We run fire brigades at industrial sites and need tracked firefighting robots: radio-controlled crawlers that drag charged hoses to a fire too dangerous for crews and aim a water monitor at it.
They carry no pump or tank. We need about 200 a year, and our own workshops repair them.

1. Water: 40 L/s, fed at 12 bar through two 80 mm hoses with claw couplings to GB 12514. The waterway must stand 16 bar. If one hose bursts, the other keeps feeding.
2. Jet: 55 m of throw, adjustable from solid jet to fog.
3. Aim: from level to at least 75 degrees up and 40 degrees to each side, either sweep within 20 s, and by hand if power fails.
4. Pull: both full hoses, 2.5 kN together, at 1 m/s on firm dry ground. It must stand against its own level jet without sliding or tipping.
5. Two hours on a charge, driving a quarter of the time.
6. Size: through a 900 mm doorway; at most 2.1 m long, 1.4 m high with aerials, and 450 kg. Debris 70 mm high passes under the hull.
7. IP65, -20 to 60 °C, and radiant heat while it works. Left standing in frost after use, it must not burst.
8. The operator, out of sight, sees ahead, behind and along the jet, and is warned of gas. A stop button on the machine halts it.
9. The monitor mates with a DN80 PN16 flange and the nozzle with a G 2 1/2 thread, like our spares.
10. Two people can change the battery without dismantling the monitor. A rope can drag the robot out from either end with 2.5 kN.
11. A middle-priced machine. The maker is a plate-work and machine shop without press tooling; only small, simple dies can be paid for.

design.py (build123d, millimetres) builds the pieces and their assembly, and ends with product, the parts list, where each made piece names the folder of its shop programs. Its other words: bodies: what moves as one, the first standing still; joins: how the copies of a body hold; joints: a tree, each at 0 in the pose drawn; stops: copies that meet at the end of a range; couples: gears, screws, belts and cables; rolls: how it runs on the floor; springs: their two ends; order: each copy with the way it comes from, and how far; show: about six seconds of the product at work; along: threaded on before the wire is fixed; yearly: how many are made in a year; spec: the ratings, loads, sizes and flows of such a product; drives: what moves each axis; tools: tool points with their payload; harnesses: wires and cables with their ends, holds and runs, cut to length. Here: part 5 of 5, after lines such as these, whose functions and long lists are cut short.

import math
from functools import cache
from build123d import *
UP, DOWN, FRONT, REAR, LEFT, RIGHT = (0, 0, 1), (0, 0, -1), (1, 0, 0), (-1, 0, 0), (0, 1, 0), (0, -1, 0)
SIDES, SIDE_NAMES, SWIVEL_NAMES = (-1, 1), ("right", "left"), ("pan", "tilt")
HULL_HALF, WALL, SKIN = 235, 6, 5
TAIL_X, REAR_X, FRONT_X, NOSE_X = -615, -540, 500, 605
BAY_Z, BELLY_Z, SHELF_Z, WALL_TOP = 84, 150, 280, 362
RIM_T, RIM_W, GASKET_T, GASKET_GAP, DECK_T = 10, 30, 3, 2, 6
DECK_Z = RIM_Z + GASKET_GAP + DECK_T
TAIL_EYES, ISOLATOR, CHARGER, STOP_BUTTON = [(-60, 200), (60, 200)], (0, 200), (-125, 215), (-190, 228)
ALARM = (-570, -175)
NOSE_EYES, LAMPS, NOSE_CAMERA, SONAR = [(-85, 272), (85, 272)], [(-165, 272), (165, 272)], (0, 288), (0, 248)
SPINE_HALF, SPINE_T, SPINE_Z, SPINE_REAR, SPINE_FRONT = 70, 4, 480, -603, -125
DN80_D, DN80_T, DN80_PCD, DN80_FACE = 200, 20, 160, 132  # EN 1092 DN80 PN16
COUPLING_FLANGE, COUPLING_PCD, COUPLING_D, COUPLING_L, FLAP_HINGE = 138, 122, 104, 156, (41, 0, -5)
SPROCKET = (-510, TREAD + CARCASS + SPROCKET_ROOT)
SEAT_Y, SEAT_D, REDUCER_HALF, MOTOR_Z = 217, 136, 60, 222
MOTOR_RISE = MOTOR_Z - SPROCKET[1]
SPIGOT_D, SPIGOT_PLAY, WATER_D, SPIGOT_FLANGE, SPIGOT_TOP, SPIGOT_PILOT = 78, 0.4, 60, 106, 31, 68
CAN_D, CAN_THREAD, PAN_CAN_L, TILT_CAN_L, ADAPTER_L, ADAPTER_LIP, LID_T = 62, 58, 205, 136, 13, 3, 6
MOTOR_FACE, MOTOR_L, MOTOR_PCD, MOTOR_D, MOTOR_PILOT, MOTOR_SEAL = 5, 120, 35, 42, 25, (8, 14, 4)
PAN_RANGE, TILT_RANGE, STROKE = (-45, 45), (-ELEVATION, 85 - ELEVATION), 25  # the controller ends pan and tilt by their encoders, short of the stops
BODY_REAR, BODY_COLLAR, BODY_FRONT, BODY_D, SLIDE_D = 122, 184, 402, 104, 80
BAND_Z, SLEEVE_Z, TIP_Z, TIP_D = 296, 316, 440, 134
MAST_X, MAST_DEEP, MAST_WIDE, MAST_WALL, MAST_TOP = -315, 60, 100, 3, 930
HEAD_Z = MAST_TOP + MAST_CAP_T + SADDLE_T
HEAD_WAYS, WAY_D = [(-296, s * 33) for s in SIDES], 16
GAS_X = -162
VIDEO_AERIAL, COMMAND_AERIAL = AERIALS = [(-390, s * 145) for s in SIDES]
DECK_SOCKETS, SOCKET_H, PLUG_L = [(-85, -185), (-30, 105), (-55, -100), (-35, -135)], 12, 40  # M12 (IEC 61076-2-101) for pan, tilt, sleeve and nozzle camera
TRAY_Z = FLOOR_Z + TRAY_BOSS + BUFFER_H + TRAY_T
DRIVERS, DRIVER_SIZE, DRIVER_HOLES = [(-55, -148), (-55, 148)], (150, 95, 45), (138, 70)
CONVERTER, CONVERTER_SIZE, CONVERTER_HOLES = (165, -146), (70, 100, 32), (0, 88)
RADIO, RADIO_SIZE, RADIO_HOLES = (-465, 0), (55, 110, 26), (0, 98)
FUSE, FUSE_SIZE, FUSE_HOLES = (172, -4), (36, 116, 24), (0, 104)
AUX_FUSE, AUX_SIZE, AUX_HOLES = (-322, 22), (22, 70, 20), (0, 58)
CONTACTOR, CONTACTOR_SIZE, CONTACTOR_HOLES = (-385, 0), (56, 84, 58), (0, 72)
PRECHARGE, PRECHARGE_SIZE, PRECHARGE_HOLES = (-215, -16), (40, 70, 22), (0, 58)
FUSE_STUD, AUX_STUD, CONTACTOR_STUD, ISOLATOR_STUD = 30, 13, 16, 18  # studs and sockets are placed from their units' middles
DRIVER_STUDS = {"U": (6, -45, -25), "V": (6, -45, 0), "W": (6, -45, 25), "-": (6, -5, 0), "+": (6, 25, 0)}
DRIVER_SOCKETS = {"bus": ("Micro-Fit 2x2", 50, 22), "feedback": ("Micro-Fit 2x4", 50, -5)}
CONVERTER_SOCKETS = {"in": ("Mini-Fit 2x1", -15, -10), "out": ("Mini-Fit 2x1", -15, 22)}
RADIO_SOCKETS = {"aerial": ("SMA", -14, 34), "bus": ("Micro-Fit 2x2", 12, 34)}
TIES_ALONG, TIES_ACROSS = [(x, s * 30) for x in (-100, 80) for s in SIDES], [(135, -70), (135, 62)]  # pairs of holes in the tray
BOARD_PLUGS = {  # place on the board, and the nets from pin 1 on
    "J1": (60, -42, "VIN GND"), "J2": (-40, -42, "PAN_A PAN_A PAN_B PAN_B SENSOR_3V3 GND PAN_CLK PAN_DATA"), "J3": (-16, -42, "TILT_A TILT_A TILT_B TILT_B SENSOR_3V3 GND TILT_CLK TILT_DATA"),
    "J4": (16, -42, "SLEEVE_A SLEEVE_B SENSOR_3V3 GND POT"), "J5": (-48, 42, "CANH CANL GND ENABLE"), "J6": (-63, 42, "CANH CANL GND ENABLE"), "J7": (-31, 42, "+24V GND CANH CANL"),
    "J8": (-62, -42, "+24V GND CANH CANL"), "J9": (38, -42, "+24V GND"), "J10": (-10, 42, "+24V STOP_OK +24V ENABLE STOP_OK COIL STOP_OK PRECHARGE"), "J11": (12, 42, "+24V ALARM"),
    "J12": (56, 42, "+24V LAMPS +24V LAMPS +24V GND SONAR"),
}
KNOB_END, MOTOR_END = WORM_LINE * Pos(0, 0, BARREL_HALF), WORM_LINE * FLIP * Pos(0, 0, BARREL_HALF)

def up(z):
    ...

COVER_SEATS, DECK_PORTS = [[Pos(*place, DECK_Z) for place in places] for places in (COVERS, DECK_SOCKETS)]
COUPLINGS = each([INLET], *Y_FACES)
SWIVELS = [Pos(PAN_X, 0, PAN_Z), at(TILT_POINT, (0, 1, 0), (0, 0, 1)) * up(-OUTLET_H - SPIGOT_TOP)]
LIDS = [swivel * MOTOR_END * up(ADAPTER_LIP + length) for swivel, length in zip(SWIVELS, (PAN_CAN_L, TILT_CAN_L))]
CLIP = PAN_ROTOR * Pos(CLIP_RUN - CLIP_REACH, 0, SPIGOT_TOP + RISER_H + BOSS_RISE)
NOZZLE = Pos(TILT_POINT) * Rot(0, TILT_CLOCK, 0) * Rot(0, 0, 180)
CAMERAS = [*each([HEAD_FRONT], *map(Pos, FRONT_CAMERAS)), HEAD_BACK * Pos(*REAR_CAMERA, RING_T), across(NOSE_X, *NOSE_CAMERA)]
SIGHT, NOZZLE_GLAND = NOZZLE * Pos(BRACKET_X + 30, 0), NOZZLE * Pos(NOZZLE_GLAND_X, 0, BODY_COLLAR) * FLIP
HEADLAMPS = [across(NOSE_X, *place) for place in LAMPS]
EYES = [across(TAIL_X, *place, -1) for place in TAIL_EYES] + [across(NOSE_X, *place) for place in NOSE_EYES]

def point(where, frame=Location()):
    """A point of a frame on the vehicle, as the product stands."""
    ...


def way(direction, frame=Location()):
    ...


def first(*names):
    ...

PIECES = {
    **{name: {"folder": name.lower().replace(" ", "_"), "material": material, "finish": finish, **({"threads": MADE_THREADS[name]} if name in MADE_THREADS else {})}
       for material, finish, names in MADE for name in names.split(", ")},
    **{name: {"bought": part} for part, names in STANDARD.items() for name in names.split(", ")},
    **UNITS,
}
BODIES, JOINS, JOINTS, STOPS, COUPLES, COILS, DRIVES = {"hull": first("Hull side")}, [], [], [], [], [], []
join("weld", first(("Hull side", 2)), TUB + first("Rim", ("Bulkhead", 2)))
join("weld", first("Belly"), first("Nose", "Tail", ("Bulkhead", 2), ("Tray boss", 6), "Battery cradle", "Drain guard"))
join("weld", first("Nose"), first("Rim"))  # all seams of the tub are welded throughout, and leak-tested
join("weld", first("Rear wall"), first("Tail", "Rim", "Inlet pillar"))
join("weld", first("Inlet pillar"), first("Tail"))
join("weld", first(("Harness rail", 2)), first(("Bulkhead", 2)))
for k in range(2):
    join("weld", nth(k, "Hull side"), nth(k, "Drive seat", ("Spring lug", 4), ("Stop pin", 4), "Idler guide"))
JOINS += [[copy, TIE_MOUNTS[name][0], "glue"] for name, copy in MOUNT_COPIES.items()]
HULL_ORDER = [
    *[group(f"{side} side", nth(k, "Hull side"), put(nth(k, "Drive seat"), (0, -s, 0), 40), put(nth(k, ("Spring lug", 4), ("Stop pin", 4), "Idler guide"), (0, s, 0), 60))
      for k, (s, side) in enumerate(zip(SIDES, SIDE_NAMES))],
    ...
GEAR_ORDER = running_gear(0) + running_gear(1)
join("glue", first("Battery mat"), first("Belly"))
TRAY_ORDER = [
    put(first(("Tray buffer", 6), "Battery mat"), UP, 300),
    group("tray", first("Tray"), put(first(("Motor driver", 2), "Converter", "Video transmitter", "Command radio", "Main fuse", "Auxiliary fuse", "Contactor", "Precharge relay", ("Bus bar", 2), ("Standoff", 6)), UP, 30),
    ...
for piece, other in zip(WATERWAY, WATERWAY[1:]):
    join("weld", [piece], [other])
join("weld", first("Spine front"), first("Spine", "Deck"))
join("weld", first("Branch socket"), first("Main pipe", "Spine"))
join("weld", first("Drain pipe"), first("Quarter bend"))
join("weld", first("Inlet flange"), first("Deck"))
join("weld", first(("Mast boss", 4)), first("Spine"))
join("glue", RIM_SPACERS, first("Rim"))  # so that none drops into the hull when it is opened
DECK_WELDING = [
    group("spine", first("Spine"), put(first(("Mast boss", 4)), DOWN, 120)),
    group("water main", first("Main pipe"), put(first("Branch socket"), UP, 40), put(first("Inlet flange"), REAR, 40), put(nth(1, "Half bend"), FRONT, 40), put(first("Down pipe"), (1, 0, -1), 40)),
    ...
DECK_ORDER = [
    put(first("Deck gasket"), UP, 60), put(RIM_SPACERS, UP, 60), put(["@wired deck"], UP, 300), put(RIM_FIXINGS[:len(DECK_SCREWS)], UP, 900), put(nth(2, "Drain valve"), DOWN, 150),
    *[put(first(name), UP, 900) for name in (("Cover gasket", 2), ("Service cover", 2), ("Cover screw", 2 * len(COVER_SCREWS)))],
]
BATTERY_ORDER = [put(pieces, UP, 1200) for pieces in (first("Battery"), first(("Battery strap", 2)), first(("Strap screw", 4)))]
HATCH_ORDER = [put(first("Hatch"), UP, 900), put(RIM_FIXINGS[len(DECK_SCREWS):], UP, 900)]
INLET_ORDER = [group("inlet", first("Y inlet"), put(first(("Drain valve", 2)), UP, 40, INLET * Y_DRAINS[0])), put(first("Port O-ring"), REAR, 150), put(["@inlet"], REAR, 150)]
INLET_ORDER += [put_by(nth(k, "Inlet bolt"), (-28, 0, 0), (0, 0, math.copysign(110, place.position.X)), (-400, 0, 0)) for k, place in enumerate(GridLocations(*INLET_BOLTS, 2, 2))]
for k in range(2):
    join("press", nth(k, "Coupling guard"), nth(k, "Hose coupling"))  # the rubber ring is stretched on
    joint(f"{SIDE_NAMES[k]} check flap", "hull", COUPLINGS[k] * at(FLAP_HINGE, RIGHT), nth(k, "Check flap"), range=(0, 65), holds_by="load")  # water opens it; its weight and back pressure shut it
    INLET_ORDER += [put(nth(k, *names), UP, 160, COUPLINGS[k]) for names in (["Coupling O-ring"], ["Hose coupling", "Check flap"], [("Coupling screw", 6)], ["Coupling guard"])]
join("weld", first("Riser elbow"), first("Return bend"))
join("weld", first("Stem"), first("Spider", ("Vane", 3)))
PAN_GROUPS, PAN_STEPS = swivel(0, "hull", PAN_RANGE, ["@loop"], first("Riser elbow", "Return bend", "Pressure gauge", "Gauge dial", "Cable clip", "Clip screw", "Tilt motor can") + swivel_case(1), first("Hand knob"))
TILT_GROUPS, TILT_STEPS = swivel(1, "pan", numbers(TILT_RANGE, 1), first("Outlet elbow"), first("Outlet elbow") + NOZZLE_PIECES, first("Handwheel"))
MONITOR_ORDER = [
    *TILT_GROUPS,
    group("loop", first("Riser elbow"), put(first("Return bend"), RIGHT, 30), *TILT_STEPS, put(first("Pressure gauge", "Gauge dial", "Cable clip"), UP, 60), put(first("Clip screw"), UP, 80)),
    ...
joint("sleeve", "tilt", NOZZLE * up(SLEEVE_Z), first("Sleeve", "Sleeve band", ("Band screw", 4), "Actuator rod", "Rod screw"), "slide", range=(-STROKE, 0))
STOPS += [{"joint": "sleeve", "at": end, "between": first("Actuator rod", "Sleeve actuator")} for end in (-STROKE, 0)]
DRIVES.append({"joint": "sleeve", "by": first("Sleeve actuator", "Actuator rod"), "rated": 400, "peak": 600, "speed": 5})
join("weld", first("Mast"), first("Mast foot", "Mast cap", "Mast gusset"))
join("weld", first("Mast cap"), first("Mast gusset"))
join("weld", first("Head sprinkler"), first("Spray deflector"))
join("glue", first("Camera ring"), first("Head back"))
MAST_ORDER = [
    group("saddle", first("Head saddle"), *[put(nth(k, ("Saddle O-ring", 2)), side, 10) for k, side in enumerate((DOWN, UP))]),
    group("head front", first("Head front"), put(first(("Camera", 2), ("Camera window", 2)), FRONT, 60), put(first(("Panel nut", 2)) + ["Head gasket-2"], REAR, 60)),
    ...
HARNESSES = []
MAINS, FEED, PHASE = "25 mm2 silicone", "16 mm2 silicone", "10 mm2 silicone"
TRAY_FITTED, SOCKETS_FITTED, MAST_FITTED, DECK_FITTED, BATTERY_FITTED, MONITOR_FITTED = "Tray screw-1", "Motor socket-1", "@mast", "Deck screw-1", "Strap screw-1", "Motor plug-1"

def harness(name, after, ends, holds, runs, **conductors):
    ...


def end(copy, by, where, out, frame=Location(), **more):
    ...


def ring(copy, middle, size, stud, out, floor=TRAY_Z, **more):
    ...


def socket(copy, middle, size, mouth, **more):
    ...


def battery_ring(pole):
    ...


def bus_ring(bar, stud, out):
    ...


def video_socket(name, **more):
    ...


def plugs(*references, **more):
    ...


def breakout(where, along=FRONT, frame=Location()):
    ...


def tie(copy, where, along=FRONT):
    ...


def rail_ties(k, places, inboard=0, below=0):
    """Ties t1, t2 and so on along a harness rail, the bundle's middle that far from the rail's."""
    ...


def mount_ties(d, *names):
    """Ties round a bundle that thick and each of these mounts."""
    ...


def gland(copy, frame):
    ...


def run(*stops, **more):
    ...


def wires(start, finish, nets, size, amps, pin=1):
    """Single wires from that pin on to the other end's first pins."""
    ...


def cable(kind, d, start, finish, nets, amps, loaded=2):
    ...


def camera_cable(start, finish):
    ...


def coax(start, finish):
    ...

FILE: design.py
def power_lead(name, net, size, amps, start, finish, *stops, holds=None, **more):
    harness(name, TRAY_FITTED, {"a": start, "b": finish}, holds or {}, [run("a", *stops, "b", **more)], wires=[[net, "a.1", "b.1", size, amps]])


FUSE_OUT, FUSE_IN = [ring("Main fuse-1", FUSE, FUSE_SIZE, (8, 0, s * FUSE_STUD), out) for s, out in zip(SIDES, (RIGHT, FRONT))]
ISOLATOR_IN, ISOLATOR_OUT = [end("Isolator switch-1", "ring M8", (TAIL_X + SKIN + 40, s * ISOLATOR_STUD, ISOLATOR[1]), UP, row=way(FRONT)) for s in SIDES]
CONTACTOR_OUT, CONTACTOR_IN, CONTACTOR_TAP = [ring("Contactor-1", CONTACTOR, CONTACTOR_SIZE, (8, 0, s * CONTACTOR_STUD), out) for s, out in ((-1, FRONT), (1, REAR), (1, FRONT))]
AUX_IN, AUX_OUT = [ring("Auxiliary fuse-1", AUX_FUSE, AUX_SIZE, (5, 0, s * AUX_STUD), (s, 0, 0)) for s in SIDES]
power_lead("Battery plus", "BATTERY+", f"{MAINS} red", 100, battery_ring("+"), FUSE_IN, 165, (224, 23, 290))
power_lead("Battery minus", "BATTERY-", f"{MAINS} black", 100, battery_ring("-"), bus_ring(1, 2, FRONT), 260, (210, 66, 325), (140, 36, 235), "front", 182, "rear", 68,
           holds={"front": tie("Tray-1", (*TIES_ALONG[3], TRAY_Z + 4.5)), "rear": tie("Tray-1", (*TIES_ALONG[1], TRAY_Z + 4.5))})
power_lead("Fused main", "FUSED+", f"{MAINS} red", 100, FUSE_OUT, ISOLATOR_IN, 240, (185, -110, 265), (175, -185, 298), "t1", 131, "t2", 143, (-90, -198, 300), "t3", 106, "t4", 106, "t5",
           325, (-460, -160, 302), (-530, -55, 258), holds=rail_ties(0, (110, -20, -160, -265, -370), inboard=9), cover="braid")
power_lead("Switched main", "SWITCHED+", f"{MAINS} red", 100, ISOLATOR_OUT, CONTACTOR_IN, 205, (-530, 17, 256))
power_lead("Bus link", "BUS+", f"{MAINS} red", 96, CONTACTOR_OUT, bus_ring(0, 1, REAR), 104)
power_lead("Auxiliary link", "SWITCHED+", "AWG18 red", 4.5, CONTACTOR_TAP, AUX_IN, 75)
harness("Converter feed", TRAY_FITTED, {"fuse": AUX_OUT, "bus": bus_ring(1, 1, FRONT), "in": socket("Converter-1", CONVERTER, CONVERTER_SIZE, CONVERTER_SOCKETS["in"])},
        {"rear": tie("Tray-1", (*TIES_ALONG[0], TRAY_Z + 2.5)), "front": tie("Tray-1", (*TIES_ALONG[2], TRAY_Z + 2.5))},
        [run("fuse", 245, (-270, 40, 230), (-220, 20, 228), (-170, 0, 230), "rear"), run("bus", 70, "rear"), run("rear", 182, "front", 225, (125, -40, 222), (165, -90, 240), (170, -145, 262), "in")],
        wires=[["AUX+", "fuse.1", "in.1", "AWG18 red", 4.5], ["BATTERY-", "bus.1", "in.2", "AWG18 black", 4.5]])
harness("Precharge", TRAY_FITTED,
        {"relay": end("Precharge relay-1", "lead", (-10, 5, PRECHARGE_SIZE[2]), UP, Pos(*PRECHARGE, TRAY_Z)), "bus": bus_ring(0, 2, REAR),
         "fuse": ring("Auxiliary fuse-1", AUX_FUSE, AUX_SIZE, (5, 0, AUX_STUD), LEFT)}, {},
        [run("relay", 200, (-260, 50, 262), (-305, 78, 240), "fuse"), run("relay", 165, (-270, 5, 268), (-308, 16, 250), "bus")],
        wires=[["AUX+", "fuse.1", "relay.1", "AWG18 silicone red", 2.3], ["BUS+", "relay.2", "bus.1", "AWG18 silicone orange", 2.3]])
harness("Charging", TRAY_FITTED,
        {"socket": end("Charge socket-1", "solder", (TAIL_X + 16, *CHARGER), FRONT, row=way(LEFT), pitch=10), "plus": battery_ring("charge +"),
         "minus": battery_ring("charge -")},
        rail_ties(0, (-390, -280, -170, -10, 130), below=8.5),
        [run("socket", 265, (-565, -128, 238), (-530, -140, 266), (-490, -175, 290), "t1", 111, "t2", 111, "t3", 167, (-90, -198, 288), "t4", 141, "t5", cover="braid"),
         run("t5", 205, (205, -190, 305), (230, -130, 342), "plus"), run("t5", 185, (208, -196, 305), (236, -152, 342), "minus")],
        wires=[["CHARGE+", "socket.1", "plus.1", "2.5 mm2 silicone red", 20], ["CHARGE-", "socket.2", "minus.1", "2.5 mm2 silicone black", 20]])


def drive_wiring(k):
    s, side, driver = SIDES[k], SIDE_NAMES[k].title(), (f"Motor driver-{k + 1}", DRIVERS[k], DRIVER_SIZE)
    inward, outward, motor = (0, -s, 0), (0, s, 0), Pos(SPROCKET[0], s * (SEAT_Y - REDUCER_HALF), SPROCKET[1] + MOTOR_RISE)
    power_lead(f"{side} driver plus", "BUS+", f"{FEED} red", 48, bus_ring(0, 3 * k, FRONT), ring(*driver, DRIVER_STUDS["+"], inward), 285, (-170, s * 78, 246), (-60, s * 80, 262))
    power_lead(f"{side} driver minus", "BATTERY-", f"{FEED} black", 48, bus_ring(1, 3 * k, FRONT), ring(*driver, DRIVER_STUDS["-"], inward), 155, (-85, s * 78, 240))
    for i, (phase, colour) in enumerate(zip("UVW", ("yellow", "green", "blue"))):
        power_lead(f"{side} phase {phase}", f"{side.upper()}_{phase}", f"{PHASE} {colour}", 48, end(f"Drive motor stator-{k + 1}", "lead", (185, 22 * (i - 1), 65), FRONT, motor),
                   ring(*driver, DRIVER_STUDS[phase], REAR), 225)
    mount = f"{SIDE_NAMES[k]} motor"
    harness(f"{side} feedback", TRAY_FITTED,
            {"driver": socket(*driver, DRIVER_SOCKETS["feedback"]), "encoder": end(f"Drive encoder-{k + 1}", "lead", (322, s * 29, 0), outward, motor),
             "brake": end(f"Drive brake-{k + 1}", "lead", (308, s * 30, 30), FRONT, motor)},
            mount_ties(7, mount), [run("encoder", 80, mount), run(mount, 200, (-90, s * 198, 274), (-30, s * 170, 292), "driver", cover="braid"), run("brake", 80, mount)],
            cables=[cable("6x0.14 screened cable", 4.6, "driver", "encoder", "ENCODER_5V GND CLOCK+ CLOCK- DATA+ DATA-", 0.1)], wires=wires("driver", "brake", "BRAKE+ BRAKE-", "AWG22", 0.5, 7))


drive_wiring(0)
drive_wiring(1)
harness("Tail loom", TRAY_FITTED,
        {**plugs("J5", "J7", "J10", "J11"), "driver": socket("Motor driver-2", DRIVERS[1], DRIVER_SIZE, DRIVER_SOCKETS["bus"]), "radio": socket("Command radio-1", RADIO, RADIO_SIZE, RADIO_SOCKETS["bus"]),
         "coil": end("Contactor-1", "lead", (CONTACTOR[0], 30, TRAY_Z + 35), LEFT), "alarm": end("Alarm-1", "M8 4", (*ALARM, SHELF_Z - 8), DOWN, exit=way(LEFT)),
         "stop": end("Emergency stop contacts-1", "ferrule", (TAIL_X + 28, STOP_BUTTON[0] + 19, STOP_BUTTON[1]), LEFT,
                     pins={str(k + 1): point((TAIL_X + 28 + 4 * i, STOP_BUTTON[0] + 19, STOP_BUTTON[1] + 4 * j)) for k, (j, i) in enumerate((j, i) for j in SIDES for i in SIDES)}),
         "precharge": end("Precharge relay-1", "lead", (10, 15, PRECHARGE_SIZE[2]), UP, Pos(*PRECHARGE, TRAY_Z))},
        {**rail_ties(1, (20, -150, -260, -370), inboard=8), "fork": breakout((-470, 100, 300), RIGHT), **mount_ties(4, "left shelf", "right shelf")},
        [run("J5", 120, (66, 195, 275), "t1", cover="twisted"), run("J7", 130, (76, 195, 275), "t1"), run("J10", 140, (88, 195, 275), "t1"), run("J11", 160, (105, 195, 275), "t1"),
         run("t1", 120, (-25, 195, 295), (-15, 172, 285), "driver", cover="twisted"), run("t1", 173, (-90, 198, 300), "t2", 111, "t3", 111, "t4", 175, (-445, 175, 303), "fork", cover="braid"),
         run("fork", 105, "radio"), run("fork", 155, (-440, 62, 270), (-392, 58, 240), "coil"), run("fork", 180, (-490, 62, 282), (-545, 45, 264), "left shelf", 96, "right shelf"),
         run("right shelf", 95, "stop"), run("right shelf", 85, "alarm"), run("t2", 275, (-190, 160, 300), (-205, 50, 285), "precharge")],
        cables=[cable("4x0.25 screened CAN cable", 4.6, "J7", "radio", BOARD_PLUGS["J7"][2], 0.15)],
        wires=wires("J5", "driver", BOARD_PLUGS["J5"][2], "AWG24", 0.05) + wires("J10", "stop", "+24V STOP_OK +24V ENABLE", "AWG24", 0.3) + wires("J10", "coil", "STOP_OK COIL", "AWG24", 0.25, 5)
        + wires("J10", "precharge", "STOP_OK PRECHARGE", "AWG24", 0.05, 7) + wires("J11", "alarm", BOARD_PLUGS["J11"][2], "AWG22", 0.15))
harness("Cross loom", TRAY_FITTED,
        {**plugs("J1", "J6", "J9"), "converter": socket("Converter-1", CONVERTER, CONVERTER_SIZE, CONVERTER_SOCKETS["out"]), "video": video_socket("supply"),
         "driver": socket("Motor driver-1", DRIVERS[0], DRIVER_SIZE, DRIVER_SOCKETS["bus"])},
        {name: tie("Tray-1", (*place, TRAY_Z + 3.5), RIGHT) for name, place in zip(SIDE_NAMES, TIES_ACROSS)},
        [run("J1", 90, (155, 88, 242), "left"), run("J9", 70, (143, 90, 234), "left"), run("J6", 190, (70, 165, 245), (128, 95, 238), "left", cover="twisted"), run("left", 138, "right", cover="braid"),
         run("right", 105, (138, -92, 235), (146, -110, 260), "converter"), run("right", 100, (128, -88, 232), (110, -104, 254), "video"),
         run("right", 205, (122, -82, 222), (60, -80, 240), (5, -110, 272), "driver", cover="twisted")],
        wires=wires("J1", "converter", BOARD_PLUGS["J1"][2], "AWG16", 8) + wires("J9", "video", BOARD_PLUGS["J9"][2], "AWG22", 1.1) + wires("J6", "driver", BOARD_PLUGS["J6"][2], "AWG24", 0.05))
harness("Nose loom", TRAY_FITTED,
        {**plugs("J12"), **{f"{side} lamp": end(f"Headlamp-{k + 1}", "M8 4", (0, 0, -25), DOWN, HEADLAMPS[k]) for k, side in enumerate(SIDE_NAMES)},
         "sensor": end("Obstacle sensor-1", "M8 4", (NOSE_X - 45, *SONAR), REAR), "camera": end("Camera-4", "M8 4", (0, 0, -44), DOWN, CAMERAS[3], keyed="label"), "video": video_socket("nose")},
        mount_ties(5, *[f"{side} {name}" for side in SIDE_NAMES for name in ("wall", "bow", "floor")]),
        [run("J12", 165, (180, 188, 248), (222, 199, 252), "left wall", 140, "left bow", 200, (495, 175, 180), "left floor", 141, "right floor", cover="braid"),
         run("left bow", 160, "left lamp"), run("left floor", 150, (495, 15, 205), "sensor"), run("right floor", 185, (505, -150, 220), "right lamp"),
         run("camera", 190, (488, -15, 230), "right floor", 200, (495, -175, 180), "right bow", 140, "right wall", 245, (222, -199, 255), (140, -178, 295), "video")],
        cables=[camera_cable("video", "camera")],
        wires=wires("J12", "left lamp", "+24V LAMPS", "AWG22", 0.42) + wires("J12", "right lamp", "+24V LAMPS", "AWG22", 0.42, 3) + wires("J12", "sensor", "+24V GND SONAR", "AWG24", 0.05, 5))
harness("Command aerial", TRAY_FITTED,
        {"aerial": end("Command antenna-1", "SMA", (*COMMAND_AERIAL, DECK_Z - 8), DOWN, after=DECK_FITTED), "radio": socket("Command radio-1", RADIO, RADIO_SIZE, RADIO_SOCKETS["aerial"])}, {},
        [run("aerial", 230, (-418, 112, 325), (-470, 55, 320), "radio")], cables=[coax("aerial", "radio")])
harness("Gas detector", SOCKETS_FITTED, {**plugs("J8", after=DECK_FITTED), "detector": end("Gas detector-1", "lead", (GAS_X, 0, SPINE_Z - SPINE_T), DOWN)}, mount_ties(4, "left deck"),
        [run("detector", 190, (-165, 25, 462), (-180, 54, 410), (-175, 57, 372), "left deck", cover="braid"), run("left deck", 260, (10, 98, 310), "J8", cover="twisted")],
        wires=wires("J8", "detector", BOARD_PLUGS["J8"][2], "AWG24", 0.1))
harness("Mast", MAST_FITTED,
        {**{f"{name} camera": end(f"Camera-{k + 1}", "M8 4", (0, 0, -44), DOWN, CAMERAS[k]) for k, name in enumerate(("right", "left", "rear"))},
         "whip": end("Video antenna-1", "SMA", (*VIDEO_AERIAL, DECK_Z - 8), DOWN, exit=way(LEFT)), **{name: video_socket(name, after=DECK_FITTED) for name in ("right", "left", "rear", "aerial")}},
        {**mount_ties(8, "right head"), **mount_ties(4, "left head"), **mount_ties(2.5, "aerial deck"), **mount_ties(9.5, "right deck"),
         "top": breakout((-310, -20, 820), DOWN), "fork": breakout((-15, -110, 310), (1, -0.6, 0))},
        [run("right camera", 75, "right head"), run("rear camera", 110, (-205, -25, 1010), "right head"), run("left camera", 75, "left head"),
         *[run(f"{side} head", 230, (*place, HEAD_Z + 10), (*place, MAST_TOP - 5), "top", cover="sleeve") for side, place in zip(SIDE_NAMES, HEAD_WAYS)],
         run("top", 600, (-308, -38, 490), (-290, -55, 430), (-200, -55, 368), "right deck", 140, "fork", cover="braid"),
         run("whip", 110, "aerial deck", 205, "right deck"), run("fork", 110, "right"), run("fork", 95, "left"), run("fork", 120, "rear"), run("fork", 95, "aerial")],
        cables=[*[camera_cable(name, f"{name} camera") for name in ("right", "left", "rear")], coax("aerial", "whip")])
# The monitor plugs into four sockets in the deck, one round cable to each, so that it comes off whole. Each lead of pan and tilt takes two contacts.
DECK_PAIRS = list(zip(first(("Motor socket", 2), "Sleeve socket", "Camera socket"), first(("Motor plug", 2), "Sleeve plug", "Camera plug"), (8, 8, 5, 4), DECK_PORTS))
UNDER_DECK = [end(copy, "lead", (0, 0, -DECK_T), DOWN, port) for copy, _, _, port in DECK_PAIRS]
ON_DECK = [end(copy, f"M12 {pins}", (0, 0, SOCKET_H + PLUG_L), UP, port, drawn=plug, fitted_in_place=True, keyed="coding, and the pan lead's length") for copy, plug, pins, port in DECK_PAIRS]
THREADED = plugs("J2", "J3", "J4", fitted_in_place=True, after=DECK_FITTED)  # their housings go on at the bench, once the leads are through the deck
harness("Pan socket", SOCKETS_FITTED, {"J2": THREADED["J2"], "deck": UNDER_DECK[0]}, mount_ties(6, "middle deck"),
        [run("deck", 225, (-70, -135, 335), "middle deck", 240, (20, 80, 335), "J2", cover="braid")], wires=wires("J2", "deck", BOARD_PLUGS["J2"][2], "AWG24", 1.1))
harness("Tilt socket", SOCKETS_FITTED, {"J3": THREADED["J3"], "deck": UNDER_DECK[1]}, {},
        [run("deck", 215, (25, 108, 305), "J3", cover="braid")], wires=wires("J3", "deck", BOARD_PLUGS["J3"][2], "AWG24", 1.1))
harness("Sleeve socket", SOCKETS_FITTED, {"J4": THREADED["J4"], "deck": UNDER_DECK[2]}, {},
        [run("deck", 405, (-42, -70, 346), (-18, 0, 354), (90, 88, 305), "J4", cover="braid")], wires=wires("J4", "deck", BOARD_PLUGS["J4"][2], "AWG24", 1))
harness("Camera socket", SOCKETS_FITTED, {"video": video_socket("nozzle", after=DECK_FITTED), "deck": UNDER_DECK[3]}, {},
        [run("deck", 180, (20, -125, 322), "video")], cables=[camera_cable("deck", "video")])
for k, loop in enumerate([(275, (-25, -326, 472), (-78, -262, 485)), (415, (0, -80, 566), (-40, 30, 566))]):
    harness(f"{SWIVEL_NAMES[k].title()} motor", MONITOR_FITTED, {"deck": ON_DECK[k], "motor": end(f"Gear motor-{k + 1}", "lead", (0, 0, MOTOR_FACE + MOTOR_L), UP, SWIVELS[k] * MOTOR_END)},
            {"can": gland(f"Small gland-{k + 1}", LIDS[k] * up(LID_T))}, [run("motor", (97.5, 28.1)[k], "can", *loop, "deck")],
            cables=[cable("8x0.25 screened robot cable", 6, "deck", "motor", BOARD_PLUGS[f"J{k + 2}"][2], 1.1, loaded=4)])
harness("Nozzle", MONITOR_FITTED,
        {"sleeve": ON_DECK[2], "video": ON_DECK[3], "actuator": end("Sleeve actuator-1", "lead", (31, 85, 245), FRONT, NOZZLE),
         "camera": end("Nozzle camera-1", "M8 4", (0, 0, 295), DOWN, SIGHT, fitted_in_place=True)},
        {"nozzle": gland("Large gland-1", NOZZLE_GLAND), "clip": {"by": "Cable clip-1", **breakout((0, 0, 6.3), LEFT, CLIP)}},
        [run("actuator", 135, "nozzle"), run("camera", 108, (346, 0, 838), "nozzle"), run("nozzle", 440, (240, -20, 686), "clip", cover="grey sleeve"),
         run("clip", 350, (-30, -82, 616), "sleeve", cover="grey sleeve"), run("clip", 350, (-20, -105, 616), "video", cover="grey sleeve")],
        cables=[cable("5x0.14 robot cable", 4.2, "sleeve", "actuator", BOARD_PLUGS["J4"][2], 1), camera_cable("video", "camera")])

product = {
    "name": "Tracked firefighting robot",
    "yearly": 200,
    "pieces": PIECES,
    "bodies": BODIES,
    "joins": JOINS,
    "joints": JOINTS,
    "stops": STOPS,
    "couples": COUPLES,
    "springs": COILS,
    "rolls": {"along": way(FRONT), "wheels": [["wheel 1", "Tyre-1"], ["wheel 5", "Tyre-10"]], "driven_by": "wheel 1"},  # the sprockets drive the tracks, and the wheels roll on those
    "drives": DRIVES,
    "tools": [{"on": "Sleeve-1", "at": point((0, 0, TIP_Z), NOZZLE), "payload_kg": 0}],
    "harnesses": HARNESSES,
    "order": HULL_ORDER + GEAR_ORDER + TRAY_ORDER + DECK_WELDING + MAST_ORDER + DECK_ORDER + BATTERY_ORDER + HATCH_ORDER + MONITOR_ORDER + INLET_ORDER,
    "show": [
        {"move": {"right drive": 360, "left drive": 360}, "seconds": 1.5},
        {"move": {"tilt": -45, "pan": 40}, "seconds": 1.5},
        {"move": {"right check flap": 65, "left check flap": 65, "pan": -40}, "seconds": 1.5},
        {"move": {"sleeve": -STROKE, "tilt": 15}, "seconds": 1},
        {"move": {"sleeve": 0, "tilt": 0, "pan": 0}, "seconds": 1},
    ],
    "spec": {
        "grams": 380000,
        "volts": 48,
        "watts": 4000,  # at the shafts of both drive motors
        "run_hours": 2,  # driving for a quarter of the time
        "ip": 65,
        "use": "vehicle, outdoor, wet",
        "celsius": [-20, 60],
        "flows": [{"of": "water", "bar": 12, "in": point((0, 0, COUPLING_L - 10), frame), "out": point((0, WATER_D / 2 - 6, BODY_FRONT - 12), NOZZLE), "open": {f"{side} check flap": 65}, "bore": 15}
                  for side, frame in zip(SIDE_NAMES, COUPLINGS)],
        "loads": [
            {"on": "Nozzle body-1", "newtons": 1800, "way": way(DOWN, NOZZLE), "at": point((0, 0, BODY_FRONT), NOZZLE)},  # the jet's recoil
            *[{"on": f"Hose coupling-{k + 1}", "newtons": 1250, "way": way(UP, frame), "at": point((0, 0, COUPLING_L), frame)} for k, frame in enumerate(COUPLINGS)],  # a full hose in tow
            {"on": "Towing eye-1", "newtons": 2500, "way": way(REAR), "at": point((0, 0, 45), EYES[0])},
            *[{"in": copy, "bar": 16} for copy in first("Y inlet", "Main pipe", "Riser elbow", "Return bend", "Outlet elbow", "Nozzle body")],
        ],
        "mates": [["Pedestal-1", f"PCD {DN80_PCD}"], ["Nozzle adapter-1", "G2 1/2"]],
    },
}
